**Background**

Survey firms, inspection crews and research labs want an electric quadcopter that lifts instruments of their own choosing. They order it from a small maker's catalogue, drive it to site in a car, and put it together, fly it and repair it there, often alone.

**Goals**

- Carry a 4 kg payload, mounted above or below the body, at a take-off mass of up to 14 kg.
- Weigh 8 kg ready to fly, with battery but without payload, and hover for one hour in that state.
- Give a total thrust of at least 1.5 times the weight at 14 kg, for gusts and climbs.
- Hold steady for cameras: the arms must not resonate with the rotors in hover, at any load.
- Keep its heading beside steelwork and power lines.
- Supply a payload with 150 W, live only once the payload is fully mounted.
- Let one person change battery, payload or a damaged arm by hand. An arm must not fit where its rotor would turn the wrong way.

**Constraints**

- 100 aircraft a year.
- Parked: within 1.0 m × 1.0 m and 0.6 m high. Taken apart for transport: nothing longer than 600 mm.
- At least 300 mm of free height for a payload slung below.
- A grip for carrying in one hand, proof against the weight of 14 kg.
- Outdoor use in dust and rain, IP54.
- 22.2 V nominal, to suit the chargers that customers own.
- Room for a remote identification beacon, and for a flight termination receiver that stops all four motors without the autopilot's help.

**Design reasoning**

**An hour in the air**

The hour's hover sets the size of everything, so I start there. Ideal hover power is T^1.5/√(2ρA). At 8 kg, 78.5 N on four 711 mm propellers (1.59 m² of disc) needs 353 W. Power goes inversely with diameter: four 500 mm propellers would need 1.42 times as much, and a heavier pack to match. I take the large ones, with the rotors 786 mm apart and 75 mm between tips.

Open, that is 1.5 m square, so fixed blades break the 1 m parking limit. The blades fold. Each root turns on a steel sleeve between acetal washers, and the sleeve, not the screw's torque, sets the gap: 6 mm of root, two 0.5 mm washers and a wave washer squeezed to 0.6 make 7.6. Friction holds a parked blade, spin opens it, and a pin ends the fold at 95 degrees either way.

Fourteen kilograms is 34 N a rotor. I drive the propellers directly with a 190 rpm/V outrunner, which gives 0.050 N m/A, or 2.0 N m at 40 A. Hover at 14 kg takes about 1.1 N m at 2,500 rpm. At 2.0 N m the propeller turns at about 3,400 rpm and pulls 34.34 × (3,400/2,500)² = 63.5, say 64 N. Shaft power is then 712 W a rotor, or 128 A from the pack before losses and up to 160 A with them: more than its 150 A continuous, but well within its 300 A peak, and the flight controller draws the throttle back to 150 A within 5 s. Two 6802 bearings carry the shaft. The lower one takes the thrust on a shoulder in the base; the upper one slides on a 30 N wave spring.

The pack is a bought six-cell unit of 666 Wh and 3.08 kg.

**Arms that come off, and mustn't ring**

Full thrust puts 64 N × 393 mm = 25 N m on each arm's root. Folding arms are the obvious choice. But with pin and latch 40 mm apart, 0.1 mm of play becomes 1 mm at the rotor, the power leads flex at every fold, and a broken arm has to be dismantled. I make the arms plug in. An aluminium spigot enters a socket 36 mm deep, and a hand ring on an M40 × 1.5 thread pulls its collar against the socket's mouth, which takes out the play. The contacts mate as it goes in. A key pin stands on one side of the socket or the other by sense of rotation, so the wrong arm is refused. An O-ring drags on the ring against shaking loose.

The tube is 30 mm outside and 27 inside. Bending at the spigot's end is 64 × 377 / 912 = 26 MPa, so strength doesn't choose it; vibration does. From empty to 14 kg the rotors hover at 34 to 42 turns a second, and two blades pass at 67 to 83 Hz. The arm has to sit in the gap. With standard-modulus fibre at 110 GPa the tube gives 0.0112 mm/N at the centre of the tip's mass. I estimate 0.004 more for the joints and 0.66 kg at the tip, which gives √(1,000/(0.0152 × 0.656))/2π = 50 Hz. A tube of twice the modulus lands at 63 Hz, close to the blade pass of an empty hover. The softer tube is right up and down.

The speed controller sits under its motor, against a mount that the downwash cools, so only two power leads and the thin signal and lamp leads run through the tube. They wind three turns inside it, which stows enough length to snap them into the arm's plug before it is bonded in.

**A body that carries load in its plates**

The four sockets stand between two 1.9 mm aluminium plates whose mid-planes are 62 mm apart. An arm's moment at the socket's bolts, 28 N m, becomes about 450 N of push and pull in the plates. Over two M4 bolts in the deck that is 30 MPa of bearing. A one-piece printed body would take this through nylon some forty times softer. So the nylon walls only keep weather out and carry light fittings: 3 mm thick, with 2 mm foam gaskets squeezed to 1.4 by bosses that touch the plates. Carbon plate of the same thickness would be about 40% lighter; I prefer metal under the clamped bolts, and pay for it in mass.

The legs are 14 mm carbon tubes splayed 40 degrees, with neighbouring feet about 600 mm apart.

**Two rails, one pack**

To take payloads above or below, I put the same rail on both plates, and the pack uses whichever is free. Sloping lips centre the load. A hand bolt passes through a lug on it, and a sprung catch keeps the bolt shut. A floating plug in the middle carries current and no weight. The payload's supply runs through a 15 A fuse and a switch that turns on only when a loop in the payload's plug is closed; those contacts are shorter than the main pins and meet last.

The handle drops over two aluminium lugs and comes off to free the upper rail. Socket screws would ask for a hex key each time, so two knurled M4 thumb screws hold it. A nylon patch on the thread keeps them from shaking loose, and with the handle off they go back into the lugs. At 137 N each end carries 69 N, which is 69/(4 × 2.2) = 8 MPa under its M4 screw.

Two satellite receivers on outriggers, antennas 344 mm apart, give heading without relying on a compass beside the motor current. The termination receiver shuts gates on the four throttle lines directly.

**Making a hundred a year**

A hundred aircraft mean 400 arms, too few for moulds. Walls, rails, cradle, outriggers and covers are sintered from PA12, which allows ducts, hoods and blind pockets; their M3 threads are brass inserts. Plates, seals and lenses are flat, for the laser; plates of carbon will have to be milled. Sockets, spigots, rings and motor parts are turned, then milled. The motor mount is milled with 5 mm inside corners for the cutter. Blades, tubes, stators, magnets, connectors and avionics are bought.

Walls and sockets nest on the bench and come down onto the floor's gasket as a ring. The power board, carrier board and radio stack up inside, and the deck closes over looped leads, so it lifts far enough to unplug them. Each bell is balanced with its shaft and magnets, and each propeller as a unit held by four screws.

**Against the brief**

- Payload: mass met, hold to be tested. 9.1 kg plus 4 kg is 13.1 kg, inside 14. The rail's hold isn't shown yet: at full thrust the payload pulls 4 × 256/13.1 = 78 N, or 4 × 256/12 = 85 N once the aircraft is down to 8 kg, and both rails have to be load-tested at 85 N.
- 8 kg ready to fly: missed, at 9.1 kg. The plates must go to carbon after all, with metal kept under the bolts, but that saves less than 0.2 kg; the other 0.9 kg must come from metal parts, prints and a lighter pack of the same energy and current, and a weight list has to show where. Carbon plate is also softer in its plane than aluminium, so the sum for the arms' sideways ringing must include it.
- One hour: missed. I estimate 745 W in hover, so 666 Wh last 54 minutes, or 51 with 5% kept back. At 8 kg the power would fall to about 615 W and the hour would be there; the mass is the fault, and losing it the cure. With 5% kept back that makes 62 minutes, too close for an estimate, so a timed hover at 8 kg must confirm it.
- Thrust: 256/137 = 1.9 at 22.2 V, by calculation, against 1.5. To be tested with a nearly empty pack: at 18 V the motors reach only 3,420 rpm even unloaded, and 1.5 times the weight takes 2,500 × √1.5 = 3,060. The volts lost in leads and windings have to be worked out first, since they set how far the pack may be drained.
- Resonance: missed sideways, by estimate; to be tested up and down. Up and down, with its socket held fast, the arm's 50 Hz is a fifth above the rotors' 42. Sideways, I estimate about 43 Hz in flight, close to the 42 turns a second of a 14 kg hover, and the rotors cross the arm's modes as they run up. For the run-up I balance bells and propellers to G6.3 and set notch filters in the autopilot; for the hover, the tube needs stiffer fibre in the axial plies of its two sides. How stiff is to be worked out and tested: at an empty mass of 8 kg the blades pass at 2 × 41.7 × √(8/14) = 63 Hz, and the arm must stay clear below that.
- Heading beside steel and power lines: to be tested, since steel can shade the satellites, and the compasses that then stand in are disturbed by steel and current.
- Payload supply: power met, 10 A at 18 V from a nearly empty pack is 180 W, against 150. Live only once fully mounted: missed, since the contacts meet in the last 5 mm of travel, before the bolt is shut. A switch that the shut bolt closes must go in series with the loop. Its place on the rail and a sealed way for its lead into the body have to be worked out.
- Changes by hand: met for arms and on both rails, and the key pin refuses a wrong arm. The handle's thumb screws free the upper rail without a tool. The legs need a hex key, which the brief allows.
- Parked size: met, 873 × 873 × 514 mm, or 554 mm high with the pack on top, within 1,000 × 1,000 × 600. Longest piece: met, 480 mm of the 600 allowed.
- Height for a payload below: met, 358 mm under the rail with the pack on top, where 300 are asked.
- Grip at 14 kg: to be tested at 137 N, with the handle and with the strap. With pack and payload aboard both rails are taken, and the handle is off. A red webbing strap with a grip, which comes in the box, then passes over the load; its steel eyes, 2 mm thick, go on the same lugs under the thumb screws. Leaning in at 45 degrees, each end pulls 69 × √2 = 98 N, or 98/(4 × 2) = 12 MPa in the eye. The eye lies on the lug's outer face, so the strap bears on the lug's top edge, 15 mm up and 6 mm out from the edge on which the lug tips. Its two M3 screws, 3 mm from that edge, then hold 69 × (15 + 6)/3 = 483 N, 242 N each, which is little for them: 242/5.03 = 48 MPa, where even the softest stainless grade bears 210. The same pull bends the deck's 1.9 mm sheet, and the stress beside the lug has to be worked out before the test. Over a tall load the strap is long enough to reach a propeller, so it must come off before flight; the model shows the aircraft ready to fly, and so without it.
- IP54: to be tested.
- 22.2 V: met.
- Beacon and termination receiver: both fitted; the stop is to be tested.

The legs are the other weak spot. Standing at 14 kg on slippery ground, each bends under 34 N × 280 mm, or 77 MPa. They are light, unbraced tubes, and not made for a hard touchdown at full mass. That stays open: the load of such a landing has to be worked out, and the tubes' wall or a brace sized for it, before release.

**Still too heavy, and too soft sideways**

The model that follows lacks three changes: the lighter parts with the carbon plates, the tube's stiffer sides, and the switch on the rail's bolt. Release waits for all three, for legs sized for a hard landing, and for the sums and tests still open above.

design.py (build123d, millimetres) builds the pieces and their assembly, and ends with product, the parts list, where each made piece names the folder of its shop programs. Its other words: bodies: what moves as one, the first standing still; joins: how the copies of a body hold; joints: a tree, each at 0 in the pose drawn; stops: copies that meet at the end of a range; springs: their two ends; cables: drawn only; order: each copy with the way it comes from, and how far; show: about six seconds of the product at work; carries: the load of its use; yearly: how many are made in a year; spec: the ratings, loads, sizes and flows of such a product; drives: what moves each axis; tools: tool points with their payload; balances: it walks, flies, swims or balances. Part 1 of 4:

FILE: design.py
"""Tundra 2 long-arm quadcopter: a plated body, four plug-in arms with folding propellers, four legs and two payload rails."""
import math
from functools import cache

from build123d import *


# ---- Layout. Each corner has a frame of its own: x along the arm, z from the tube's axis
CORNERS = (45, 135, 225, 315)  # rear right, rear left, front left, front right
SPINS = (1, -1, 1, -1)  # 1: anticlockwise from above
ARM_REACH = 555.5
CLEARANCE, BODY_H, PLATE_T = 380, 64, 1.9
Z_ARM, Z_DECK = CLEARANCE + BODY_H / 2, CLEARANCE + BODY_H
INSIDE = BODY_H / 2 - PLATE_T  # from the middle of the body to each plate
HUB_TURNS = (-0.5, -3, -3.5, -1.5)  # each hub as parked, from square to its arm
BLADE_TURNS = ((0.5, -2.5), (3, 3), (0.5, -1), (4, 1.5))  # each blade as parked, from square to its hub
CLEAR = {2: 2.4, 2.5: 2.9, 3: 3.4, 4: 4.5, 5: 5.2}  # clearance holes
INSERT_D, INSERT_L, INSERT_HOLE = 4, 5, 7  # brass inserts M3
TAPPING_HOLE, HEAD_ROOM = 1.7, 6.2  # for tapping screws 2.2, and for the heads of cap screws M3
PIN_PRESS = 0.03  # dowel holes are reamed so much under size
FOAM_T, FOAM_GAP = 3, 2  # foam seals are squeezed by a third

# ---- Body
BODY_X, BODY_Y, WALL = 84, 100, 3
SHOULDER = (57, 64.5, 97)  # where the end wall turns in toward a corner
CORNER_FROM, CORNER_TO, CORNER_HALF, TIP_HALF, FACET_DROP = 114, 147, 23, 14, 17
EAR, EAR_R, EAR_HOLE = (92.5, 48.5), 5, 4  # lanyard eyes
WAIST_Y = 33
DECK_LINE, ENGRAVED = ((42, -94.5), (58.5, -87.5), (76, -96.5)), 0.3  # an arc along each front shoulder; the laser engraves it so wide and deep
GASKET_T, GASKET_GAP = 2, 1.4  # foam, squeezed by 30%
GASKET_DIP = (GASKET_T - GASKET_GAP) / 2
CORNER_SEAL, CORNER_SEAT, CORNER_HOLE = (43.6, 3.8), (43, 2.7), 39  # across the ring and its fins, as cut and between the walls; it is stretched onto the socket
END_SCREW, SIDE_SCREW = (37, 90), (72, 37)
BOSS_D, BOSS_H = 9, 10
PAD_W, PAD_H, PAD_T, PAD_SCREW, PAD_SEAT = 48, 50, 2, 16, 5  # the four side interfaces
PORT_X, PORT_Z, PORT_D, FRONT_PORT_Y, REAR_PORT_Y, PORT_ROOM, PANEL = 50, 17, 20, 107, 105, 16.5, 2.5
M8_PANEL, M8_ROOM, M8_HOLE, M8_FLAT = 9, 18.5, 10.2, 4.5  # the camera socket's nut stands clear for a 12 mm socket wrench, and a flat keeps the socket from turning
STALK_Y, STALK_Z, STALK_X, STALK_BOSS = 45.5, 16, 95, 13
SMA_D, SMA_PITCH, SMA_HOLE, SMA_FLANGE, SMA_NUT_T, SMA_THREAD = 6.35, 0.706, 6.6, 9, 2, 11  # SMA, 1/4-36 UNS
SMA_DEPTH = 5  # an antenna's mating face lies so deep in its nut, and butts on the jack's end
BUTTON_X, BUTTON_Y, BUTTON_HOLE, BEZEL = 12.5, 89, 12.2, (47, 21, 2)
BUTTON_FLANGE, GUARD, GUARD_DRAIN, BUTTON_SEAL, BUTTON_GROOVE = 16, (19, 16.6, 2.5), 3, (12, 1), (14.6, 0.75)  # an O-ring under each flange
DATA_PLATE, DATA_Y = (62, 32, 0.46), -61
BADGE, BADGE_Y, BADGE_SLOTS, BADGE_SLANT = (50, 17, 3), -90.5, ((11.5, 10), (9, 6)), 28  # each slot: x, length
LUG, LUG_SCREW, LUG_TAP, HANDLE_SCREW_Z, HANDLE_SEAT = (6, 22, 15), (77.5, 8), 7, 9, 2.2  # the handle drops over two lugs, and comes off to free the upper rail
LATTICE_PITCH, LATTICE_WINDOW, LATTICE_EYES, LATTICE_EYE = 16.3, (8.5, 10), (15, 20.6), (3.8, 1.9)
CRESCENTS = [(45, 7.5, 6), (58.5, 10.5, 3.5), (70, 10, 3.5)]  # tip, half width, thickness
HANDLE_ROWS = [(78.5, 0, 90, 13, 28, 24), (78.5, 15, 90, 12, 28, 24), (78.5, 30, 84, 11, 28, 24), (73.5, 43.5, 50, 11, 30, 24),
               (60, 52, 18, 11, 34, 27), (44, 54.5, 4, 12, 33, 21), (22, 55, 0, 12, 30, 15), (0, 55, 0, 12, 29, 13.5)]  # x, z, slope, depth, width, width of the crown

# ---- Arm coupling: x from the socket's mouth
MOUTH = 162
SOCKET_L, BARREL_D, SOCKET_BORE, SOCKET_SEAT, SOCKET_WAY = 65, 40, 33, 50, 30
BACK_BORE, SEAT_T = 34, 3  # lightens the socket behind the receptacle's seat
RIB_W, RIB_END, RIB_BLEND = 12, 18, 7
RING_PITCH, THREAD_L, RELIEF_W, RELIEF_D = 1.5, 10, 3.15, 37.6  # M40 x 1.5
DECK_BOLTS, LEG_BOLTS, FLOOR_BOLT = (102, 132), (102, 110), 138  # from the body's centre
KEY_X, KEY_D, KEY_L, KEY_IN = -28, 3, 6, 13.8  # the key stands left or right, by the arm's sense of rotation
SPIGOT_IN, SPIGOT_OUT, PILOT_D, COLLAR_D, COLLAR_T = 36, 16, 32.9, 37.6, 4
SEAL_X, SEAL_W, SEAL_ROOT, SEAL_BORE, SEAL_CORD = -22, 2, 30.6, 30, 1.5
SLOT_W, SLOT_END, PLUG_D, PLUG_L, CONTACT_L = 3.2, -25, 24, 14, 7  # the key enters 2.8 before the contacts
NOTCH_L, PLUG_KEY_R, SPIGOT_PIN_D, SPIGOT_PIN_HOLE, SPIGOT_PIN_IN = 3, 15, 2, 1.98, 12.5  # a notch clocks the plug to the spigot, and a pin the tube
RECEPTACLE_FLOAT, RECEPTACLE_PIN_X, CONTACT_LEAD = 0.4, -44, 0.6  # the receptacle floats on two pins, and finds the plug by its coned holes
DRAG_X, DRAG_ROOT, DRAG_BORE = 12, 35.3, 32.5  # an O-ring in the locking ring drags with 0.5 N m against shaking loose
RING_SKIRT, RING_D, RIM_T, RING_NOSE, RING_NOSE_D = 14, 50, 1.5, 7, 37
FLUTES, FLUTE_R, FLUTE_ROOT = 6, 16, 45  # finger grips along the ring
TUBE_D, TUBE_L, TUBE_IN, BOND = 30, 358.5, 16, 0.15
TUBE_BORE, TUBE_GPA = 27, 110  # up and down, these tune the arm to ring above the rotor's speed and below its blade-pass rate at every hover load; a stiffer tube is no substitute
SOCKET_PLATE = (94, 146, 16, 25, 1.9)  # from, to, inner width, outer width, thickness

# ---- Motor mount: x from the rotor's axis
MOUNT_TOP, MOUNT_T, MOUNT_R, MOUNT_TAIL, MOUNT_HALF = 19, 3.5, 31, -76, 25
MOUNT_UNDER = MOUNT_TOP - MOUNT_T
TUBE_END = MOUTH - TUBE_IN + TUBE_L - ARM_REACH
CLAMP_END, CLAMP_R, LUG_DOWN, SLIT = TUBE_END, 18.5, 6, 1.6  # the tube runs right through the clamp, past its slit, onto the tail seal
CROWN_HALF, LUG_UP, FLANGE_X = 6, 10, CLAMP_END - 4
RIM_Z, RIM_WALL, RIM_BOSS, RIM_ROUND, RIM_TAP = 4.5, 1.6, 8, 5, 7  # a rib runs from the clamp's flange right round the plate
PINCH_X, PINCH_Y, PINCH_SEAT, PINCH_DEPTH, TUBE_PIN_X = (-70, -57), 20.5, 6.5, 9, -63.5  # the clamp's screws are tightened to 0.6 N m, to spare the tube's wall
MOTOR_BOLT_R, PHASE_X, PHASE_Y, PHASE_D, PHASE_SLOT, GROMMET_T, GROMMET_GRIP = 18, 21.5, (-5.8, 0, 5.8), 3.8, (19, 7.2), 4, 0.4
POWER_LEAD, SIGNAL_LEAD, LAMP_LEADS, LAMP_WIRE = (5, 3, 4), (0, 9, 2.2), (0, -4, 2.7), 1.2  # where they leave the tube: across, up, diameter
ESC_X, ESC_SIZE, ESC_GAP, ESC_SCREW, THERMAL_T = -13, (58, 32, 16), 0.85, (-14, 20), 1
PHASE_OUT, PHASE_PLUG, PHASE_PITCH, PHASE_BEND = -34, (-18, -14), 8, 13  # the controller's phases leave its potting here, and plug to the motor's under it: x, z
COVER_DOWN, COVER_WALL, COVER_ROUND, COVER_SEAT, COVER_BOSS, COVER_COLLAR = -34, 1.6, 9, 5, 10, 5.6
COVER_TAIL, COVER_NOTCH, SEAL_WING = CLAMP_END + FOAM_GAP, (9, -7), 22  # the notch lets the cover drop off the leads: half width, floor
COVER_SCREWS = [(x, s * y) for x, y in ((-44, 23), (10, 24)) for s in (1, -1)]
LIGHT_D, LIGHT_Z, LIGHT_SCREWS, LIGHT_LEAD, LENS_D, LENS_T, BOARD_T = 38, COVER_DOWN + 8, [(0, 15.5), (0, -15.5)], -14, 24, 2, 1.6

# ---- Motor, 36 slots and 42 poles: z from the mount's face
MOTOR_D, MOTOR_H = 87.1, 27
BEARING = (15, 24, 5)  # 6802
BEARING_Z, INNER_RING_D, ABUTMENT_D = (3.5, 14), 17.8, 22
SEAT_R, JOURNAL_R = (BEARING[1] - 0.01) / 2, (BEARING[0] + 0.005) / 2  # M7 and k5
FLOAT_R, PRELOAD = (BEARING[1] + 0.01) / 2, (23.8, 21.6, 1)  # the upper bearing slides in H7 on a wave spring
SHIM, SPACER_FLANGE, DRAIN = (18, 15.1, 0.5), (21.7, 1.2, 2.7), (3.2, 1.5)  # under the circlip; centres the spacer in the base; grooves under the foot
BASE_D, SEAT_D, BASE_ROOM, BASE_HUB, SPOKE_W, SPOKE_H, WINDOW_R = 63, 60, 55.5, 29, 8, 9, 2.5
STACK_D, STACK_Z, STACK_H, SLOTS, POLES, AIR_GAP = 81, 7, 8, 36, 42, 0.4
YOKE_BORE, YOKE_Z, BELL_SHOULDER, BELL_TOP, BELL_SKIN, BELL_ROOM = 84.7, 6, 21.5, 24, 1.5, 81.5
BELL_Z = BEARING_Z[1] + BEARING[2]
BELL_BOSS, BELL_RELIEF, VENT_R, VENT_W, VENT_ARC, VENTS = 32, 20.5, 37, 3.4, 22, 6
SHAFT_HEAD, SHAFT_BORE, SHAFT_Z, HEAD_Z, HEAD_TOP, SHAFT_PRESS = 18, 11, 0.5, 25.5, 29, 0.05
CLIP_GROOVE, CLIP_SLOT, CLIP_Z = 14.3, 1.1, BEARING_Z[0] - SHIM[2]  # DIN 471 15 x 1

# ---- Propeller, 711 across and 234 pitch: z from the bell's top
PIVOT, HUB_D, HUB_FOOT, HUB_H, HUB_W, HUB_BOLT_R, HUB_SEAT = 33, 33, 8, 14, 20, 12, 7.5
HUB_BLEND = 3  # the bar's underside runs into the foot on a radius
HUB_POCKET, SLEEVE_SEAT = 5.5, (8, 1)  # the pocket is blind, and keeps rain out of the shaft
STRAP_T, STRAP_W, STRAP_SLOT = 3, 18, (52, 6.2)  # two hub screws pass through the slot, and two beside the strap
SLEEVE_D, SLEEVE_L, WASHER_D, WASHER_T, WAVE_T = 7.9, 7.6, 16, 0.5, 0.75  # the wave washer is squeezed to 0.6
ROOT_R, ROOT_T, ROOT_HOLE, ROOT_END, ROOT_PIP = 13.5, 6, 8.1, 14, (11.8, 3)
STOP_R, STOP_D, STOP_L, STOP_STEP, FOLD = 10.8, 4, 8, 2.5, 95  # a pin in the hub ends the fold
BLADE_ROWS = [(14, 16.5, 14.5, 0, 6, 6), (22, 18.5, 15.5, 6, 5.6, 4.2), (34, 21, 19.5, 14, 4.8, 2), (48, 23, 26, 18.5, 4.3, 1), (62, 24.5, 33, 19, 4, 0.8),
              (77, 25.5, 39, 18, 3.9, 0.8), (92, 26.5, 41, 16.5, 3.8, 0.8), (110, 27, 38, 14.5, 3.6, 0.8), (135, 28, 33, 12.5, 3.3, 0.8), (165, 28.5, 27.5, 10.5, 2.9, 0.8),
              (195, 29, 21.5, 9.5, 2.6, 0.8), (225, 29.5, 16, 8, 2.3, 0.8), (255, 30, 10.5, 7.5, 2, 0.8), (280, 30, 6.5, 7, 1.8, 0.8), (296, 29, 3.5, 6.5, 1.6, 0.8),
              (306, 26, 2, 6, 1.5, 0.8), (314, 20, 1, 6, 1.3, 0.8), (319, 13, 0.5, 6, 1.1, 0.8), (322.5, 4, 0, 6, 0.9, 0.8)]  # station, leading edge, trailing edge, pitch angle, thickness, edge land
CAMBER = 0.035

# ---- Legs: x from the leg's top, z from the floor plate's underside
LEG_L, LEG_D, LEG_BORE, LEG_SPLAY, LEG_X = 480, 14, 12, 40, 124
FOOT_D, FOOT_L, FOOT_SOLE = 18, 32, 9
LEG_TOP = FOOT_D / 2 + (LEG_L - FOOT_D / 2) * math.cos(math.radians(LEG_SPLAY)) - CLEARANCE
LEG_SOCKET_W, LEG_FLANGE, LEG_GRIP, LEG_PINCH, LEG_SAW, LEG_FIT, LEG_LEAD = 19, 6, 36, (29.5, -12.5), (63, 36, -28), 0.1, 1

# ---- Payload rail: z from the plate's outer face
RAIL_BASE, RAIL_X, RAIL_W, RAIL_H, GROOVE = (156, 104, 2.5), 37, 8, 18, (4, 3.2)
LIP_SLOPE, FLARE, FLARE_L = 25, (2.5, 3, 1.5), 12  # the load centres itself on sloping lips; the mouths open sideways, outward and toward the plate
RAIL_KEY, HEEL = ((24, 30), (44, 52), 13), (26, (52, 58))  # the key meets the heel of a cradle that comes the wrong way round
POSTS = [(x, y) for y in (-22, 14) for x in (29.5, -29.5)]
CONTACT_Y, CONTACT_X, CONTACT_WAY = -12, 9, (30, 11)
CONTACT_SEAL, PACK_LEAD, DATA_LEAD = (34, 16), 6.5, 2.5
AUX_Y, DATA_LEAD_Y = CONTACT_Y - 2, CONTACT_Y + 2  # the payload's supply and the data lead leave the socket here
SMALL_PINS = [(0, -2.5, 2), (-2.4, 0.6, 1), (0, 0.6, 1), (2.4, 0.6, 1), (-1.2, 3, 1), (1.2, 3, 1)]  # across, up, diameter: the payload's supply, then CAN with its return, and the presence loop
PIN_D, POST_COLLAR, POST_TAP = 8, 10, 9  # each power contact is a shrouded pin on a tapped post
SHROUD_Y, SHROUD_TOP, NOSE, NOSE_LEAD, PLUG_FLOAT = (CONTACT_Y + 6, CONTACT_Y + 17), 17.7, (29, 11), 0.8, 0.8
PLUG_FACE, PLUG_TAIL = SHROUD_Y[1] + 0.8, (24, 6, 8)
BOLT_Y, BOLT_Z, BOLT_D, BOLT_NOSE_D, BOLT_TRAVEL = -31, 10.5, 11.1, 7, 27
BOLT_NOTCH, BOLT_LEAD, STEADY = (4, 1.4), 1, ((8, 16), 7.4, 4.6, 9)  # the catch's notch; countersinks; an open second bearing: x, half width, top, gap
GROOVE_END, PLAY = BOLT_Y + 7, 0.4
RAMP_X, RAMP_Y, RAMP_H, LABEL, LABEL_Y, HANDLE_GAP = 32.5, 24, 1.5, (26, 8), 37, 15
FENCE_X, FENCE_T, FENCE_H, HOOD_HALF, HOOD_H, FORK = 62, 3, 8.5, 9, 22, (8, 5, 4.5)
BOLT_TIP, BOLT_TAPER, BOLT_END = -55, (-29.5, -20), 72
BOLT_FLAT = (SIDE_SCREW[0] - 3.3, 3.3 - SIDE_SCREW[1] - BOLT_Y)  # lets the screw beside the bolt's end come out
BOLT_PIN_X, BOLT_PIN_D, BOLT_SLOT_W, BOLT_SLOT_Z = RAIL_X + RAIL_W / 2, 2, 2.4, -3.2
LEVER_X, LEVER_Y, LEVER_T, LEVER_LIFT, LEVER_REST, THUMB, THUMB_AT, THUMB_TAB = -48.5, 2, 3, 6, 2.2, (12, 14, 3), (-3.2, 29, 4.5), 4
SPRING_D, SPRING_WIRE, SPRING_FREE, SPRING_COILS, SPRING_PEG, PEG_L = 8, 0.7, 19, 5, 6, 2
SPRING_AT = (LEVER_X + THUMB_AT[0], LEVER_Y + THUMB_AT[1])
SPRING_L = BOLT_Z + THUMB_AT[2] - RAIL_BASE[2]
BATTERY, TRAY_Z, TRAY_T, BELT_Y, BELT_W, BELT_T = (98, 232, 77), 27, 3, 72, 20, 1
CUSHION, RUNNER_T, RUNNER_END, LIP_T, LIP_H, END_LIP, SIDE_LIP = (90, 170, 2), 3.6, 50, 2.5, 12, 35, 55
TRAY_WINDOWS = [(0, 38, 52, 36), (0, 98, 20, 22), (23, 98, 16, 22), (-23, 98, 16, 22)]  # x, y, width, length
BLIND_END, BLIND_LOW, LOCK_T, LOCK_LOW, TAPER_L, THUMB_GAP = -110, 6, 6.6, 8, 10, 28  # the lug runs on as a blind that bars the bolt until the cradle is home

# ---- Outriggers: x from the side pad's face, z from the middle of the body
POD_X, POD_W, POD_Y, POD_SLANT, POD_TOP, POD_H, POD_WALL = 66.5, 38.5, (-41.5, 28.5), 7, 42, 23, 1.6
ROOT_W, ROOT_Z = 10, (-12, 14)  # the foot on the side pad
STRUT_PLAN = [(0, PAD_W / 2), (15, 19, 20), (POD_X - 1, 19), (POD_X + 1, 21), (POD_X + 1, -7), (POD_X - 1, -4), (12, -18, 15), (0, -PAD_W / 2)]
STRUT_WINDOW = [(ROOT_W, 9, 2), (ROOT_W, -10, 2), (60, 4.5, 1), (60, 9, 1)]
STRUT_SIDE = [(0, ROOT_Z[0]), (ROOT_W, ROOT_Z[0], 3), (ROOT_W, 9, 6), (POD_X - 1, POD_TOP - POD_H + GASKET_GAP), (POD_X + 1, POD_TOP - POD_H + GASKET_GAP), (POD_X + 1, 36), (0, 25)]
POD_MIDDLE = POD_X + POD_W / 2
RECEIVER, RECEIVER_Y, ANTENNA_Y, POD_SCREW = (34.8, 52.7, 12.9), -3.7, -14, (-4, 8)  # x from the pod's middle
LENS_SCREWS, LENS_COLLAR = [(70, 25.3), (101.5, 25.3), (70, -37.2)], 3.4
DUCT, DUCT_SIZE, DUCT_SEAL = ((0, 14, 14.5), (68.1, 14, 27.5)), (6, 10.6), (12.4, 17)  # passes a JST GH plug of 4.15 x 8.75
SIDE_SOCKET, GH_PLUG, RECEIVER_PORT = (6.4, 10.8), (4.15, 8.75, 3), -19  # the receiver's lead plugs into the side pad, and into the receiver from below
ANTENNA_SEAL, ANTENNA_GAP = (6.5, 1.5), 1.2  # an O-ring between roof and antenna
STROBE, STROBE_Y, STROBE_SCREW, STROBE_DROP = (28, 20), 8, 10.5, 4

# ---- Forward camera: y from the front pad's face
CAMERA, CAMERA_Y, CAMERA_Z, CAMERA_WALL, CAMERA_SCREW_Y = (93, 24, 28), -14, -4, 2, -18
M8_PINS, M8_PLUG_D = 1.75, 11  # radius of the four contacts of an M8 A connector, and its plug
CAMERA_LENS, CAMERA_LEAD, FIN_HALF, FIN_T, FINS = 14, (-38, CAMERA_Z - 5), 16, 3, ((-4, 12), (-10, 9), (-16.5, 6))  # each fin: y, height
CAMERA_RIBS, CAMERA_SEAMS, CAMERA_CREASE, RELIEF = (-24, -27.5, -31, -34.5), (28, 38), ((-17, -16), (-35, -36)), (1.6, 0.8)  # on the housing's top; width and height of each
CAMERA_LUG, CAMERA_LUG_SCREW = (42, -12, 8), (36.5, -5)  # a spare fixing point beside the bracket: right edge, front edge, height

# ---- Electronics
POWER_BOARD, POWER_CUT, POWER_T, POWER_POST, CARRIER_POST = 120, 14, 2, 8, 15
Z_POWER = CLEARANCE + PLATE_T + POWER_POST
CONTACT_BUSH, BUSH_HOLE, BUSH_PROUD = (9, 11, 6), 9.2, 0.5  # shank, flange and its height: the screw clamps metal on metal, not the laminate
POST_END = CLEARANCE - Z_POWER + BUSH_PROUD  # the lower rail's posts reach the power board's bushes
Z_CARRIER = Z_POWER + POWER_T + CARRIER_POST
LINK_Y, BUTTON_LINK_X, POST_HOLE = 54, -22.5, 5.3
PAYLOAD_AT, PAYLOAD_PIN, PAYLOAD_LEAD, BULLET = (45, -53), 3, 2.5, (7, 22)
DROP_X, DROP_L, DROP_HOLE, DROP_SOCKET, DROP_SOCKET_HOLE = 24, 38, 11, (13, 12), 10.2  # two pins drop from the upper rail through the carrier into the power board
STRAP, GUIDE, GUIDE_WAY, GUIDE_BRIDGE = (10, 2.28), (61, 13), (5.6, 10), 1.6  # the copper links from the upper rail's posts to those pins, and the guide that clocks them
ARM_PLUGS, ARM_PLUG, ARM_PITCH, ARM_PIN = [(36, 53, 180), (-36, 53, 180), (-50, -40, 270), (50, -40, 90)], (15.5, 8.2, 23), 7.2, 3.6  # x, y and the way from minus to plus
FUSE_AT, FUSE_PITCH, FUSE_BLADE, TERMINAL, TERMINAL_HOLE = (51, 1), 30, (12, 41, 1), (10, 10, 7), 7.2  # MIDI bolt-down fuse, M5
CARRIER_X, CARRIER_Y = 40, (-89, 44)
FRONT_POSTS = [(29.5, -84), (-29.5, -84)]
RADIO, RADIO_Y, PILOT, PILOT_Y, PILOT_SCREW = (76, 69, 11), -53, (38, 38, 22), 14, 15
RADIO_SPACER, PILOT_FOOT = (6, 3.2, 3), (5, 1)  # both cases stand clear of the carrier's copper
MODULE, MODULE_AT, MODULE_SCREW = (32, 22, 10), (19, 73), 12
SOCKETS = {"radio": (1, -9), "front right arm": (1, 3.5), "right receiver": (1, 24.5), "rear right arm": (1, 37),
           "camera": (-1, -9), "front left arm": (-1, 3.5), "left receiver": (-1, 24.5), "rear left arm": (-1, 37),
           "beacon": (0, -25), "pilot supply": (0, -12.5), "power board": (0, 0), "arming button": (0, 12.5), "termination": (0, 25)}  # side of the carrier (0: its rear edge), place along it
SIGNAL, SIGNAL_WAYS, SIGNAL_PITCH = (10.8, 6.5, 4.3), 6, 1.25  # JST GH socket with its plug
# The number of ways is the key, so that no swapped lead brings 12 V to a 5 V unit or a signal line. Each kind: its ways, and what it serves.
SOCKET_KINDS = {"Button socket": (3, ["arming button"]), "Supply socket": (4, ["pilot supply"]), "Throttle socket": (5, [name for name in SOCKETS if name.endswith(" arm")]),
                "Signal socket": (SIGNAL_WAYS, ["right receiver", "left receiver", "beacon", "termination", "lower rail"]), "Video socket": (7, ["radio", "camera"]), "Link socket": (8, ["power board"])}
UNDER_SOCKET_Y = -70  # the lower rail's data socket, under the carrier's right edge

UP = (Align.CENTER, Align.CENTER, Align.MIN)
CUT = Mode.SUBTRACT


# ---- Features that many pieces share
def block(x, y, z, mode=Mode.ADD):
    """A box between the limits given along each axis."""
    with Locations((sum(x) / 2, sum(y) / 2, sum(z) / 2)):
        Box(abs(x[1] - x[0]), abs(y[1] - y[0]), abs(z[1] - z[0]), mode=mode)


def rod(d, start, end, mode=Mode.ADD):
    """A cylinder from one point to another."""
    way = Vector(end) - Vector(start)
    with Locations(Plane(start, z_dir=way).location):
        Cylinder(d / 2, way.length, align=UP, mode=mode)


def countersink(d, lead, mouth, way):
    """A 45 degree lead-in at the mouth of a hole that runs that way."""
    with Locations(Plane(mouth, z_dir=way).location):
        Cone(d / 2 + lead, d / 2, lead, align=UP, mode=CUT)


def posts(d, spots, z0, z1, mode=Mode.ADD):
    """Upright cylinders at each of the spots."""
    with Locations(*[(x, y, min(z0, z1)) for x, y in spots]):
        Cylinder(d / 2, abs(z1 - z0), align=UP, mode=mode)


def outline(points, plane=Plane.XY):
    """A polygon; a third number rounds that corner."""
    points = list(points)
    if sum(a[0] * b[1] - a[1] * b[0] for a, b in zip(points, points[1:] + points[:1])) < 0:
        points.reverse()
    with BuildSketch(plane) as sketch:
        Polygon(*[p[:2] for p in points], align=None)
        for x, y, radius in [p for p in points if len(p) == 3]:
            fillet(sketch.vertices().sort_by_distance((x, y, 0))[0], radius)
    return sketch.sketch


def rounded(w, h, r, at=(0, 0), plane=Plane.XY):
    with BuildSketch(plane) as sketch:
        with Locations(at):
            RectangleRounded(w, h, r)
    return sketch.sketch


def turn_z(profile):
    """Revolves (radius, z) points."""
    revolve(outline(profile, Plane.XZ), Axis.Z)


def turn_x(profile):
    """Revolves (radius, x) points."""
    revolve(outline([(x, r) for r, x in profile]), Axis.X)


def four(x, y):
    return [(x, y), (-x, y), (-x, -y), (x, -y)]


def pair(x, y):
    return [(x, y), (-x, y)]


def polar(r, angle):
    return r * math.cos(math.radians(angle)), r * math.sin(math.radians(angle))


def turned(u, v, angle=45):
    """A point of a corner's frame in the body's."""
    c, s = polar(1, angle)
    return u * c - v * s, u * s + v * c


def bolt_circle(r):
    return [polar(r, a) for a in CORNERS]


def whole(quarter):
    """An outline from its rear right quarter."""
    half = quarter + [(-p[0], *p[1:]) for p in reversed(quarter)]
    return half + [(p[0], -p[1], *p[2:]) for p in reversed(half)]


def tangent(point, r, side):
    """Where a line from the point touches a circle about the origin."""
    return polar(r, math.degrees(math.atan2(point[1], point[0]) + side * math.acos(r / math.hypot(*point))))


# ---- Body
def plate_outline():
    ex, ey = EAR
    quarter = [(BODY_X, WAIST_Y, 12), (ex + EAR_R, ey - 5, 6), (ex + EAR_R, ey + 4, 5), (*turned(107, -CORNER_HALF), 4), turned(CORNER_FROM, -CORNER_HALF),
               (*turned(CORNER_TO, -TIP_HALF), 2), (*turned(CORNER_TO, TIP_HALF), 2), (*SHOULDER[1:], 6), (SHOULDER[0], BODY_Y, 8)]
    return outline(whole(quarter))


def plate_holes(top):
    """Diameter and places of the holes in the deck or the floor."""
    bolts = DECK_BOLTS if top else (*LEG_BOLTS, FLOOR_BOLT)
    own = four(*LUG_SCREW) if top else FRONT_POSTS + [(x + s * MODULE_SCREW, y) for x, y in pair(*MODULE_AT) for s in (1, -1)]
    holes = {CLEAR[3]: four(*END_SCREW) + four(*SIDE_SCREW) + POSTS + own, EAR_HOLE: four(*EAR), CLEAR[4]: [p for r in bolts for p in bolt_circle(r)]}
    return holes | ({BUTTON_HOLE: pair(BUTTON_X, BUTTON_Y)} if top else {})


def contact_way():
    return rounded(*CONTACT_WAY, 4, (0, CONTACT_Y))


def make_plate(top):
    with BuildPart() as plate:
        extrude(plate_outline(), PLATE_T)
        extrude(contact_way(), PLATE_T, mode=CUT)
        for d, spots in plate_holes(top).items():
            posts(d, spots, 0, PLATE_T, CUT)
    return plate.part


def deck_lines():
    with BuildLine() as lines:
        for s in (1, -1):
            ThreePointArc(*[(s * x, y) for x, y in DECK_LINE])
    return lines.edges()


def make_deck():
    with BuildPart() as deck:
        add(make_plate(True))
        with BuildSketch(Plane.XY.offset(PLATE_T)):
            for line in deck_lines():
                SlotArc(line, ENGRAVED)
        extrude(amount=-ENGRAVED, mode=CUT)
    return deck.part


def make_floor():
    return make_plate(False)


def wall_outline(inset=0, tip=CORNER_HALF):
    flank = CORNER_HALF * math.sqrt(2)
    quarter = [(BODY_X, BODY_X - flank), *([turned(CORNER_FROM, -CORNER_HALF)] if tip < CORNER_HALF else []),
               turned(CORNER_TO, -tip), turned(CORNER_TO, tip), turned(CORNER_FROM, CORNER_HALF), (SHOULDER[0], BODY_Y)]
    with BuildSketch() as sketch:
        add(outline(whole(quarter)))
        if inset:
            offset(amount=-inset, kind=Kind.INTERSECTION)
    return sketch.sketch


def facet(angle, side, up, inset):
    """The wedge that bevels one edge of a corner. It starts from a point on that edge, clear of the shoulder, and grows toward the arm."""
    grow, top, start = 1.2, INSIDE - GASKET_GAP, CORNER_FROM - inset / 2
    u = start + grow * (CORNER_TO - CORNER_FROM)
    wide, drop, half = grow * (CORNER_HALF - TIP_HALF), grow * FACET_DROP, CORNER_HALF - inset
    at = lambda u, v, z: Vector(*turned(u, side * v, angle), up * z)
    ends = [at(u, half - 1.5 * wide, top + drop / 2), at(u, half + wide / 2, top - 1.5 * drop), at(u, half + wide / 2, top + drop / 2)]
    return Solid.make_loft([Wire.make_polygon(ends), Vertex(at(start, half, top))], True)


@cache
def hull():
    """The ring of walls, before it is parted on the diagonals."""
    top, edges = INSIDE - GASKET_GAP, [(a, s, z) for a in CORNERS for s in (1, -1) for z in (1, -1)]
    seat = MOUTH - RIB_END - 0.2
    with BuildPart() as room:
        extrude(wall_outline(WALL), top, both=True)
        for edge in edges:
            add(facet(*edge, WALL), mode=CUT)
    with BuildPart() as ring:
        extrude(wall_outline(), top, both=True)
        for edge in edges:
            add(facet(*edge, 0), mode=CUT)
        add(room.part, mode=CUT)
        for angle in CORNERS:
            rod(BARREL_D + 0.6, (*polar(MOUTH - SOCKET_L - 1, angle), 0), (*polar(MOUTH, angle), 0), CUT)
            rod(CORNER_SEAT[0], (*polar(seat, angle), 0), (*polar(MOUTH, angle), 0), CUT)
            extrude(outline([turned(seat + 10 + u, v, angle) for u, v in four(10, CORNER_SEAT[1] / 2)]), BODY_H, both=True, mode=CUT)
    return ring.part


def wall_blank(angle):
    """The quarter of the hull that faces that way, with its side interface and the bosses for the plates."""
    out = BODY_Y if angle % 180 else BODY_X
    across, along = END_SCREW if angle % 180 else SIDE_SCREW[::-1]
    with BuildPart() as wall:
        add(hull(), rotation=(0, 0, -angle))
        extrude(outline([(0.15, 0), (200.15, -200), (200.15, 200)]), BODY_H, both=True, mode=Mode.INTERSECT)
        extrude(rounded(PAD_W, PAD_H, 5, plane=Plane.YZ.offset(out - 1)), PAD_T + 1)
        for side in (1, -1):
            rod(BOSS_D, (out - 7, side * PAD_SCREW, 0), (out, side * PAD_SCREW, 0))
            rod(INSERT_D, (out + PAD_T - INSERT_HOLE, side * PAD_SCREW, 0), (out + PAD_T, side * PAD_SCREW, 0), CUT)
            for up in (1, -1):
                spot = [(along, side * across)]
                block((along, out - 1), (side * across - 2, side * across + 2), (up * (INSIDE - BOSS_H), up * (INSIDE - 2)))
                posts(BOSS_D, spot, up * (INSIDE - BOSS_H), up * INSIDE)
                posts(INSERT_D, spot, up * (INSIDE - INSERT_HOLE), up * INSIDE, CUT)
    return wall.part


def port(y, face, d):
    """A boss on an end wall, hollowed from inside to a thin panel."""
    rod(PORT_D, (BODY_Y - WALL, y, PORT_Z), (face, y, PORT_Z))
    rod(PORT_ROOM, (BODY_Y - 2 * WALL, y, PORT_Z), (face - PANEL, y, PORT_Z), CUT)
    rod(d, (BODY_Y, y, PORT_Z), (face, y, PORT_Z), CUT)


def make_front_wall():
    seat = FRONT_PORT_Y - M8_PANEL
    with BuildPart() as wall:
        add(wall_blank(270))
        port(PORT_X, FRONT_PORT_Y, 6.3)  # vent
        rod(PORT_D, (seat, -PORT_X, PORT_Z), (FRONT_PORT_Y, -PORT_X, PORT_Z))  # camera socket
        rod(M8_ROOM, (BODY_Y - 2 * WALL, -PORT_X, PORT_Z), (seat, -PORT_X, PORT_Z), CUT)
        with BuildSketch(Plane((seat, -PORT_X, PORT_Z), (0, 1, 0), (1, 0, 0))):
            Circle(M8_HOLE / 2)
            with Locations((0, M8_FLAT + 0.1)):
                Rectangle(M8_HOLE, M8_HOLE, align=(Align.CENTER, Align.MIN), mode=CUT)
        extrude(amount=M8_PANEL, mode=CUT)
    return wall.part


def make_rear_wall():
    with BuildPart() as wall:
        add(wall_blank(90))
        for y in (PORT_X, -PORT_X):
            port(y, REAR_PORT_Y, SMA_HOLE)
    return wall.part


@cache
def make_right_wall():
    with BuildPart() as wall:
        add(wall_blank(0))
        rod(STALK_BOSS, (BODY_X - 1, STALK_Y, STALK_Z), (STALK_X, STALK_Y, STALK_Z))
        rod(SMA_FLANGE + 0.6, (BODY_X - WALL - 3, STALK_Y, STALK_Z), (STALK_X - PANEL, STALK_Y, STALK_Z), CUT)
        rod(SMA_HOLE, (BODY_X, STALK_Y, STALK_Z), (STALK_X, STALK_Y, STALK_Z), CUT)
        face = Plane.YZ.offset(BODY_X + PAD_T)
        extrude(rounded(*[size + PLAY for size in SIDE_SOCKET], 0.5, DUCT[0][1:], face), -PAD_T - WALL, mode=CUT)
        extrude(rounded(*[size + PLAY for size in DUCT_SEAL], 3, DUCT[0][1:], face), -FOAM_GAP, mode=CUT)
    return wall.part


def other_hand(part, plane=Plane.YZ):
    with BuildPart() as piece:
        add(part)
        mirror(about=plane, mode=Mode.REPLACE)
    return piece.part


def make_left_wall():
    return other_hand(make_right_wall())


def make_gasket():
    with BuildPart() as gasket:
        extrude(wall_outline(0, TIP_HALF), GASKET_T)
        extrude(wall_outline(WALL - 0.2, TIP_HALF), GASKET_T, mode=CUT)
    return gasket.part


def make_corner_seal():
    with BuildPart() as seal:  # closes the walls round a socket, and their seam above and below it
        with BuildSketch():
            Circle(CORNER_SEAL[0] / 2)
            Rectangle(CORNER_SEAL[1], 2 * (INSIDE - GASKET_GAP))
            Circle(CORNER_HOLE / 2, mode=CUT)
        extrude(amount=FOAM_T)
    return seal.part


def make_duct_seal():
    with BuildPart() as seal:  # round the side socket, under the outrigger's foot
        extrude(rounded(*DUCT_SEAL, 3), FOAM_T)
        extrude(rounded(*SIDE_SOCKET, 0.5), FOAM_T, mode=CUT)
    return seal.part


def make_interface_cover():
    with BuildPart() as cover:  # closes the spare interface
        extrude(rounded(PAD_H, PAD_W, 5), PAD_T)
        chamfer(cover.edges().group_by(Axis.Z)[-1], 0.8)
        posts(CLEAR[3], [(0, PAD_SCREW), (0, -PAD_SCREW)], 0, PAD_T, CUT)
    return cover.part


def make_socket_plate():
    start, end, inner, outer, t = SOCKET_PLATE
    with BuildPart() as plate:
        extrude(outline([(0, -inner / 2 + 0.5, 6), (end - start, -outer / 2, 2), (end - start, outer / 2, 2), (0, inner / 2 - 0.5, 6)]), t)
        posts(CLEAR[4], [(u - start, 0) for u in DECK_BOLTS], 0, t, CUT)
    return plate.part


def make_data_plate():
    with BuildPart() as plate:
        extrude(rounded(*DATA_PLATE[:2], 4), DATA_PLATE[2])
    return plate.part


def make_badge():
    w, h, t = BADGE
    with BuildPart() as badge:
        loft([outline([(w / 2, 0), (w / 4, h / 2), (-w / 4, h / 2), (-w / 2, 0), (-w / 4, -h / 2), (w / 4, -h / 2)], Plane.XY.offset(z)) for z in (0, 1)]
             + [outline([(w / 4, 0), (w / 6, h / 2 - 1), (-w / 6, h / 2 - 1), (-w / 4, 0), (-w / 6, 1 - h / 2), (w / 6, 1 - h / 2)], Plane.XY.offset(t))], ruled=True)
        with BuildSketch(Plane.XY.offset(t - 1.2)):
            for x, length in BADGE_SLOTS:
                for s in (1, -1):
                    with Locations((s * x, -2)):
                        SlotOverall(length, 1, rotation=90 - s * BADGE_SLANT)
        extrude(amount=t, mode=CUT)
    return badge.part


def make_button_bezel():
    w, h, t = BEZEL
    outer, inner, high = GUARD
    with BuildPart() as bezel:
        extrude(rounded(w, h, 2, (0, 0.5)), t)
        posts(outer, pair(BUTTON_X, 0), t, t + high)  # guards against a stray finger
        posts(inner, pair(BUTTON_X, 0), t, t + high, CUT)
        block((-w / 2, w / 2), (-GUARD_DRAIN / 2, GUARD_DRAIN / 2), (t, t + high), CUT)  # rain runs off to both sides
        posts(BUTTON_GROOVE[0], pair(BUTTON_X, 0), t - BUTTON_GROOVE[1], t, CUT)
        posts(BUTTON_HOLE, pair(BUTTON_X, 0), 0, t, CUT)
    return bezel.part


def handle_section(x, z, slope, depth, width, crown):
    c, s = polar(1, slope)
    half = [(width / 2 - 2.5, -depth / 2), (width / 2, 2.5 - depth / 2), (width / 2, depth / 2 - 4.5), (crown / 2, depth / 2)]
    return outline(half + [(-y, h) for y, h in reversed(half)], Plane((x, 0, z), (0, 1, 0), (c, 0, -s)))


def make_handle():
    rows = HANDLE_ROWS + [(-x, z, -slope, *sizes) for x, z, slope, *sizes in HANDLE_ROWS[-2::-1]]
    with BuildPart() as handle:
        loft([handle_section(*row) for row in rows])
        with BuildSketch(Plane.XY.offset(38)):  # the lattice
            with GridLocations(LATTICE_PITCH, 1, 4, 1):
                RectangleRounded(*LATTICE_WINDOW, 1.5)
            with GridLocations(LATTICE_EYES[0], LATTICE_EYES[1], 5, 2):
                Ellipse(*LATTICE_EYE)
            for tip, wide, thick in CRESCENTS:
                for s in (1, -1):
                    with BuildLine():
                        ThreePointArc((s * (tip - 6), wide), (s * tip, 0), (s * (tip - 6), -wide))
                        ThreePointArc((s * (tip - 7.5), wide - 0.5), (s * (tip - thick), 0), (s * (tip - 7.5), 0.5 - wide))
                        for y in (1, -1):
                            Line((s * (tip - 6), y * wide), (s * (tip - 7.5), y * (wide - 0.5)))
                    make_face()
        extrude(amount=30, mode=CUT)
        for s in (1, -1):
            outer, middle, sizes = LUG_SCREW[0] + LUG[0] / 2, s * (LUG_SCREW[0] - PLAY / 2), (LUG[0] + PLAY, LUG[1] + 2 * PLAY)
            extrude(rounded(*sizes, 0.4, (middle, 0)), LUG[2] + PLAY, mode=CUT)
            loft([rounded(*[size + grow for size in sizes], 0.4, (middle, 0), Plane.XY.offset(z)) for grow, z in ((1, 0), (0, 1))], mode=CUT)  # lead-in
            rod(CLEAR[4], (s * outer, 0, HANDLE_SCREW_Z), (s * (outer + 10), 0, HANDLE_SCREW_Z), CUT)
            rod(9, (s * (outer + HANDLE_SEAT), 0, HANDLE_SCREW_Z), (s * (outer + 10), 0, HANDLE_SCREW_Z), CUT)
    return handle.part


def lug_outline():
    half, high = LUG[1] / 2, LUG[2]
    return outline([(half, 0), (half, high, 2), (-half, high, 2), (-half, 0)], Plane.YZ)


def make_handle_lug():
    with BuildPart() as lug:
        extrude(lug_outline(), LUG[0] / 2, both=True)
        posts(3, [(0, LUG_SCREW[1]), (0, -LUG_SCREW[1])], 0, LUG_TAP + 1.5, CUT)
        rod(4, (-LUG[0], 0, HANDLE_SCREW_Z), (LUG[0], 0, HANDLE_SCREW_Z), CUT)
    return lug.part


# ---- Arm coupling
SOCKET_OUTSIDE = [(BARREL_D / 2 - 1.1, 0), (BARREL_D / 2, -1.1), (BARREL_D / 2, -THREAD_L), (RELIEF_D / 2, -THREAD_L),
                  (RELIEF_D / 2, -THREAD_L - RELIEF_W), (BARREL_D / 2, -THREAD_L - RELIEF_W), (BARREL_D / 2, -SOCKET_L)]
SOCKET_INSIDE = [(SOCKET_BORE / 2 + 0.6, 0), (SOCKET_BORE / 2, -1.6), (SOCKET_BORE / 2, -SOCKET_SEAT), (SOCKET_WAY / 2, -SOCKET_SEAT),
                 (SOCKET_WAY / 2, -SOCKET_SEAT - SEAT_T), (BACK_BORE / 2, -SOCKET_SEAT - SEAT_T), (BACK_BORE / 2, -SOCKET_L)]
SOCKET_TAPS = [(u - MOUTH, 1) for u in DECK_BOLTS] + [(u - MOUTH, -1) for u in (*LEG_BOLTS, FLOOR_BOLT)]
TAP_DEPTH = 9.5


def socket_section():
    with BuildSketch(Plane.YZ.offset(-SOCKET_L)) as sketch:
        Circle(BARREL_D / 2)
        Rectangle(RIB_W, 2 * INSIDE)
        fillet(sketch.vertices().filter_by(lambda v: 1 < abs(v.Y) < BARREL_D / 2), RIB_BLEND)
    return sketch.sketch


def make_arm_socket():
    with BuildPart() as socket:
        extrude(socket_section(), SOCKET_L - RIB_END)
        rod(SOCKET_BORE + 2, (-SOCKET_L, 0, 0), (0, 0, 0), CUT)
        turn_x(SOCKET_OUTSIDE + SOCKET_INSIDE[::-1])
        for x, up in SOCKET_TAPS:
            posts(4, [(x, 0)], up * INSIDE, up * (INSIDE - TAP_DEPTH - 1.5), CUT)
        for x in (KEY_X, RECEPTACLE_PIN_X):
            rod(KEY_D - PIN_PRESS, (x, -BARREL_D, 0), (x, BARREL_D, 0), CUT)
    return socket.part

SPIGOT_OUTSIDE = [(PILOT_D / 2 - 0.8, -SPIGOT_IN), (PILOT_D / 2, 1.4 - SPIGOT_IN), (PILOT_D / 2, SEAL_X - SEAL_W / 2), (SEAL_ROOT / 2, SEAL_X - SEAL_W / 2),
                  (SEAL_ROOT / 2, SEAL_X + SEAL_W / 2), (PILOT_D / 2, SEAL_X + SEAL_W / 2), (PILOT_D / 2, 0), (COLLAR_D / 2, 0), (COLLAR_D / 2, COLLAR_T),
                  (PILOT_D / 2, COLLAR_T), (PILOT_D / 2, SPIGOT_OUT - 1.2), (PILOT_D / 2 - 0.5, SPIGOT_OUT)]
SPIGOT_INSIDE = [((TUBE_D + BOND) / 2 + 0.4, SPIGOT_OUT), ((TUBE_D + BOND) / 2, SPIGOT_OUT - 0.4), ((TUBE_D + BOND) / 2, -TUBE_IN), (PLUG_D / 2, -TUBE_IN), (PLUG_D / 2, -SPIGOT_IN)]


def make_arm_spigot():
    with BuildPart() as spigot:
        turn_x(SPIGOT_OUTSIDE + SPIGOT_INSIDE)
        with BuildSketch(Plane.XY.offset(KEY_IN - 0.5)):
            with Locations((-SPIGOT_IN, 0)):
                SlotOverall(2 * (SPIGOT_IN + SLOT_END), SLOT_W)
        extrude(amount=5, mode=CUT)
        block((-SPIGOT_IN, NOTCH_L - SPIGOT_IN), (-PILOT_D, PILOT_D), (-SLOT_W / 2, SLOT_W / 2), CUT)  # notch and pin hole on both sides, to suit either sense of rotation
        rod(SPIGOT_PIN_HOLE, (COLLAR_T / 2, -COLLAR_D, 0), (COLLAR_T / 2, COLLAR_D, 0), CUT)
    return spigot.part


RING_OUTSIDE = [(RING_NOSE_D / 2, SPIGOT_OUT), (RING_D / 2, SPIGOT_OUT - RING_NOSE), (RING_D / 2, -RING_SKIRT)]
RING_INSIDE = [(BARREL_D / 2 + 0.3, -RING_SKIRT), (BARREL_D / 2 + 0.3, -THREAD_L - 1), (BARREL_D / 2, -THREAD_L - 0.7), (BARREL_D / 2, 0), (BARREL_D / 2 + 0.2, 0),
               (BARREL_D / 2 + 0.2, COLLAR_T), (PILOT_D / 2 + 0.2, COLLAR_T), (PILOT_D / 2 + 0.2, SPIGOT_OUT)]


def ring_flutes():
    with BuildSketch(Plane.YZ.offset(RIM_T - RING_SKIRT)) as sketch:
        Circle(RING_D / 2 + 0.5)
        with PolarLocations(FLUTE_ROOT / 2 + FLUTE_R, FLUTES, 180 / FLUTES):
            Circle(FLUTE_R, mode=CUT)
    return sketch.sketch


def make_locking_ring():
    with BuildPart() as waste:
        rod(RING_D + 2, (RIM_T - RING_SKIRT, 0, 0), (SPIGOT_OUT, 0, 0))
        extrude(ring_flutes(), RING_SKIRT + SPIGOT_OUT, mode=CUT)
    with BuildPart() as ring:
        turn_x(RING_OUTSIDE + RING_INSIDE)
        rod(DRAG_ROOT, (DRAG_X - SEAL_W / 2, 0, 0), (DRAG_X + SEAL_W / 2, 0, 0), CUT)
        add(waste.part, mode=CUT)
    return ring.part


# ---- Motor mount
def mount_outline(tail=MOUNT_TAIL, inset=0, z=0):
    corner = (MOUNT_TAIL, MOUNT_HALF)
    touch = tangent(corner, MOUNT_R, -1)
    with BuildSketch(Plane.XY.offset(z)) as sketch:
        with BuildLine():
            Polyline(touch, corner, (MOUNT_TAIL, -MOUNT_HALF), (touch[0], -touch[1]))
            ThreePointArc(touch, (MOUNT_R, 0), (touch[0], -touch[1]))
        make_face()
        if tail > MOUNT_TAIL:
            with Locations((tail, 0)):
                Rectangle(100, 100, align=(Align.MAX, Align.CENTER), mode=CUT)
        if inset:
            offset(amount=-inset, kind=Kind.INTERSECTION)
    return sketch.sketch


def round_the_tube(x, corners):
    """A section whose belly follows the tube, through corners from the right over the top to the left."""
    right, left = tangent(corners[0], CLAMP_R, -1), tangent(corners[-1], CLAMP_R, 1)
    with BuildSketch(Plane.YZ.offset(x)) as sketch:
        with BuildLine():
            Polyline(right, *corners, left)
            ThreePointArc(left, (0, -CLAMP_R), right)
        make_face()
    return sketch.sketch


def clamp_section():
    return round_the_tube(MOUNT_TAIL, [(MOUNT_HALF, -LUG_DOWN), (MOUNT_HALF, LUG_UP), *pair(CROWN_HALF, MOUNT_TOP)])


def flange_section():
    return round_the_tube(FLANGE_X, [(MOUNT_HALF, -LUG_DOWN), *pair(MOUNT_HALF, MOUNT_TOP), (-MOUNT_HALF, -LUG_DOWN)])


def mount_hollow():
    """Inside the rib, between the bosses of the cover's screws, with the cutter's round corners."""
    with BuildSketch(Plane.XY.offset(RIM_Z)) as sketch:
        add(mount_outline(CLAMP_END - RIM_WALL, RIM_WALL + RIM_ROUND))
        with Locations(*COVER_SCREWS):
            Circle(RIM_BOSS / 2 + RIM_ROUND, mode=CUT)
        offset(amount=RIM_ROUND)
    return sketch.sketch


def phase_slot(grow=0):
    with BuildSketch() as sketch:
        with Locations((PHASE_X, 0)):
            SlotOverall(*[size + 2 * grow for size in PHASE_SLOT], rotation=90)
    return sketch.sketch


ESC_SCREWS = [(ESC_SCREW[0], s * ESC_SCREW[1]) for s in (1, -1)]


def make_motor_mount():
    with BuildPart() as mount:
        extrude(mount_outline(FLANGE_X, z=RIM_Z), MOUNT_TOP - RIM_Z)
        extrude(mount_hollow(), MOUNT_UNDER - RIM_Z, dir=(0, 0, 1), mode=CUT)
        extrude(flange_section(), CLAMP_END - FLANGE_X, dir=(1, 0, 0))
        extrude(clamp_section(), FLANGE_X - MOUNT_TAIL, dir=(1, 0, 0))
        rod(TUBE_D + 0.05, (MOUNT_TAIL, 0, 0), (TUBE_END, 0, 0), CUT)
        chamfer(mount.edges().filter_by(GeomType.CIRCLE).filter_by(lambda e: e.is_closed).sort_by(Axis.X)[0], 0.4)
        block((MOUNT_TAIL, CLAMP_END), (0, MOUNT_R), (-SLIT / 2, SLIT / 2), CUT)
        pinch = [(x, PINCH_Y) for x in PINCH_X]
        posts(PINCH_SEAT, pinch, -CLAMP_R, -LUG_DOWN, CUT)
        posts(CLEAR[3], pinch, -LUG_DOWN, 0, CUT)
        posts(3, pinch, 0, PINCH_DEPTH, CUT)
        posts(KEY_D - PIN_PRESS, [(TUBE_PIN_X, 0)], 0, MOUNT_TOP, CUT)
        posts(3, ESC_SCREWS, MOUNT_UNDER, MOUNT_TOP, CUT)
        posts(3, COVER_SCREWS, RIM_Z, RIM_Z + RIM_TAP + 1, CUT)
        extrude(phase_slot(), MOUNT_TOP, mode=CUT)
        with Locations(*[Pos(x, y, MOUNT_UNDER) * Rot(180, 0, 0) for x, y in bolt_circle(MOTOR_BOLT_R)]):
            CounterSinkHole(CLEAR[4] / 2, 4.5, MOUNT_T, 90)
    return mount.part


def cover_notch():
    half, floor = COVER_NOTCH
    block((COVER_TAIL, COVER_TAIL + COVER_WALL), (-half, half), (floor, RIM_Z), CUT)


def make_motor_cover():
    tail, floor, rim = COVER_TAIL, COVER_DOWN + COVER_WALL, RIM_Z - GASKET_GAP
    with BuildPart() as room:
        extrude(mount_outline(tail, COVER_WALL, floor), RIM_Z - floor)
        fillet(room.edges().group_by(Axis.Z)[0].sort_by(Axis.X)[1:], COVER_ROUND - COVER_WALL)
    with BuildPart() as skin:
        extrude(mount_outline(tail, 0, COVER_DOWN), rim - COVER_DOWN)
        fillet(skin.edges().group_by(Axis.Z)[0].sort_by(Axis.X)[1:], COVER_ROUND)
    with BuildPart() as cover:
        add(skin.part)
        add(room.part, mode=CUT)
        posts(COVER_BOSS, COVER_SCREWS, COVER_DOWN, rim)
        add(skin.part, mode=Mode.INTERSECT)
        posts(COVER_COLLAR, COVER_SCREWS, rim, RIM_Z)  # these set the gasket's squeeze
        posts(HEAD_ROOM, COVER_SCREWS, COVER_DOWN, RIM_Z - COVER_SEAT, CUT)
        posts(CLEAR[3], COVER_SCREWS, COVER_DOWN, RIM_Z, CUT)
        cover_notch()
        posts(LENS_D + 3.4, [(0, 0)], floor, floor + 1.6)
        posts(LENS_D + 0.4, [(0, 0)], COVER_DOWN, COVER_DOWN + LENS_T, CUT)
        posts(LENS_D - 3, [(0, 0)], COVER_DOWN, floor + 1.6, CUT)
        posts(5.5, LIGHT_SCREWS, floor, LIGHT_Z - BOARD_T)
        posts(TAPPING_HOLE, LIGHT_SCREWS, floor - 0.6, LIGHT_Z, CUT)
    return cover.part


def rim_gasket(outer, inner, screws, eye, collar):
    """A flat gasket between two outlines, with an eye round each screw's collar."""
    with BuildPart() as gasket:
        extrude(outer, GASKET_T)
        extrude(inner, GASKET_T, mode=CUT)
        posts(eye, screws, 0, GASKET_T)
        extrude(outer, GASKET_T, mode=Mode.INTERSECT)
        posts(collar + 0.2, screws, 0, GASKET_T, CUT)
    return gasket.part


def make_cover_gasket():
    with BuildPart() as gasket:
        add(rim_gasket(mount_outline(COVER_TAIL), mount_outline(COVER_TAIL, COVER_WALL), COVER_SCREWS, COVER_BOSS, COVER_COLLAR))
        cover_notch()
    return gasket.part


def make_tail_seal():
    r, neck = CLAMP_R - 0.5, TUBE_D / 2 + 0.5
    with BuildPart() as seal:  # between flange and cover, round the arm's leads; its wings close on the rib
        with BuildSketch():
            Circle(r)
            Rectangle(2 * r, r, align=(Align.CENTER, Align.MIN), mode=CUT)
            half = [(SEAL_WING, -LUG_DOWN), (SEAL_WING, RIM_Z + 0.5), (neck, RIM_Z + 0.5), (neck, MOUNT_UNDER + 0.5)]
            add(outline(half + [(-y, z) for y, z in reversed(half)]))
        extrude(amount=FOAM_T)
        for across, up, d in (POWER_LEAD, SIGNAL_LEAD, LAMP_LEADS):
            posts(d, set(pair(across, up)), 0, FOAM_T, CUT)
    return seal.part


def make_phase_grommet():
    with BuildPart() as grommet:  # larger than its slot, so that it closes on the leads
        extrude(phase_slot(GROMMET_GRIP), GROMMET_T)
        posts(PHASE_D, [(PHASE_X, y) for y in PHASE_Y], 0, GROMMET_T, CUT)
    return grommet.part


def make_light_lens():
    with BuildPart() as lens:
        Cylinder(LENS_D / 2, LENS_T, align=UP)
    return lens.part


def make_thermal_pad():
    with BuildPart() as pad:
        extrude(rounded(ESC_SIZE[0] - 4, ESC_SIZE[1] - 4, 2), THERMAL_T)
    return pad.part


# ---- Motor
BASE_OUTSIDE = [(BASE_HUB / 2 - 0.4, BELL_Z), (BASE_HUB / 2, BELL_Z - 0.4), (BASE_HUB / 2, STACK_Z + STACK_H), (SEAT_D / 2 - 0.5, STACK_Z + STACK_H),
                (SEAT_D / 2, STACK_Z + STACK_H - 0.5), (SEAT_D / 2, STACK_Z), (BASE_D / 2, STACK_Z), (BASE_D / 2, 0.4), (BASE_D / 2 - 0.4, 0)]
BASE_INSIDE = [(SEAT_R + 0.4, 0), (SEAT_R, 0.4), (SEAT_R, BEARING_Z[0] + BEARING[2]), (ABUTMENT_D / 2, BEARING_Z[0] + BEARING[2]),
               (ABUTMENT_D / 2, BEARING_Z[1] - PRELOAD[2]), (FLOAT_R, BEARING_Z[1] - PRELOAD[2]), (FLOAT_R, BELL_Z - 0.4), (FLOAT_R + 0.4, BELL_Z)]


def annulus(outer, inner, z=0):
    with BuildSketch(Plane.XY.offset(z)) as sketch:
        Circle(outer / 2)
        Circle(inner / 2, mode=CUT)
    return sketch.sketch


def base_windows():
    with BuildSketch() as sketch:
        add(annulus(BASE_ROOM, BASE_HUB))
        for angle in CORNERS[:2]:
            Rectangle(BASE_D, SPOKE_W, angle, mode=CUT)
        fillet(sketch.vertices().filter_by(lambda v: min(abs(v.X), abs(v.Y)) > 1), WINDOW_R)
    return sketch.sketch


def make_motor_base():
    across, width, depth = (-BASE_D, BASE_D), (-DRAIN[0] / 2, DRAIN[0] / 2), (-1, DRAIN[1])
    with BuildPart() as base:
        turn_z(BASE_OUTSIDE + BASE_INSIDE)
        block(across, width, depth, CUT)  # two grooves drain the bearing's well and the four windows
        block(width, across, depth, CUT)
        extrude(annulus(BASE_ROOM, BASE_HUB, SPOKE_H), STACK_Z + STACK_H - SPOKE_H, mode=CUT)
        extrude(base_windows(), SPOKE_H, mode=CUT)
        posts(4, bolt_circle(MOTOR_BOLT_R), 0, SPOKE_H, CUT)
    return base.part


HUB_BOLTS = [polar(HUB_BOLT_R, angle) for angle in (0, 90, 180, 270)]
BELL_LOWER = [(YOKE_BORE / 2 - 0.35, BELL_Z), (YOKE_BORE / 2 - 0.03, BELL_Z + 0.3), (YOKE_BORE / 2 - 0.03, BELL_SHOULDER), (MOTOR_D / 2, BELL_SHOULDER)]
BELL_UPPER = [(BELL_BOSS / 2, MOTOR_H), (BELL_BOSS / 2 + 3, BELL_TOP), (MOTOR_D / 2 - 1.2, BELL_TOP), (MOTOR_D / 2, BELL_TOP - 1.2)]
BELL_INSIDE = [(SHAFT_HEAD / 2 + 0.1, MOTOR_H), (SHAFT_HEAD / 2 + 0.1, HEAD_Z), (BEARING[0] / 2 + 0.5, HEAD_Z), (BEARING[0] / 2, HEAD_Z - 0.5), (BEARING[0] / 2, BELL_Z)]


def bell_vents():
    with BuildSketch(Plane.XY.offset(BELL_Z)) as sketch:
        for k in range(VENTS):
            with BuildLine(mode=Mode.PRIVATE) as middle:
                CenterArc((0, 0), VENT_R, (k + 0.5) * 360 / VENTS - VENT_ARC / 2, VENT_ARC)
            SlotArc(middle.edge(), VENT_W)
    return sketch.sketch


def make_motor_bell():
    with BuildPart() as bell:
        turn_z(BELL_LOWER + BELL_UPPER[::-1] + BELL_INSIDE)
        extrude(annulus(BELL_ROOM, INNER_RING_D, BELL_Z), BELL_RELIEF - BELL_Z, mode=CUT)
        extrude(annulus(BELL_ROOM, BELL_BOSS, BELL_Z), BELL_TOP - BELL_SKIN - BELL_Z, mode=CUT)
        extrude(bell_vents(), MOTOR_H, dir=(0, 0, 1), mode=CUT)
        posts(3, HUB_BOLTS, BELL_Z, MOTOR_H, CUT)
    return bell.part
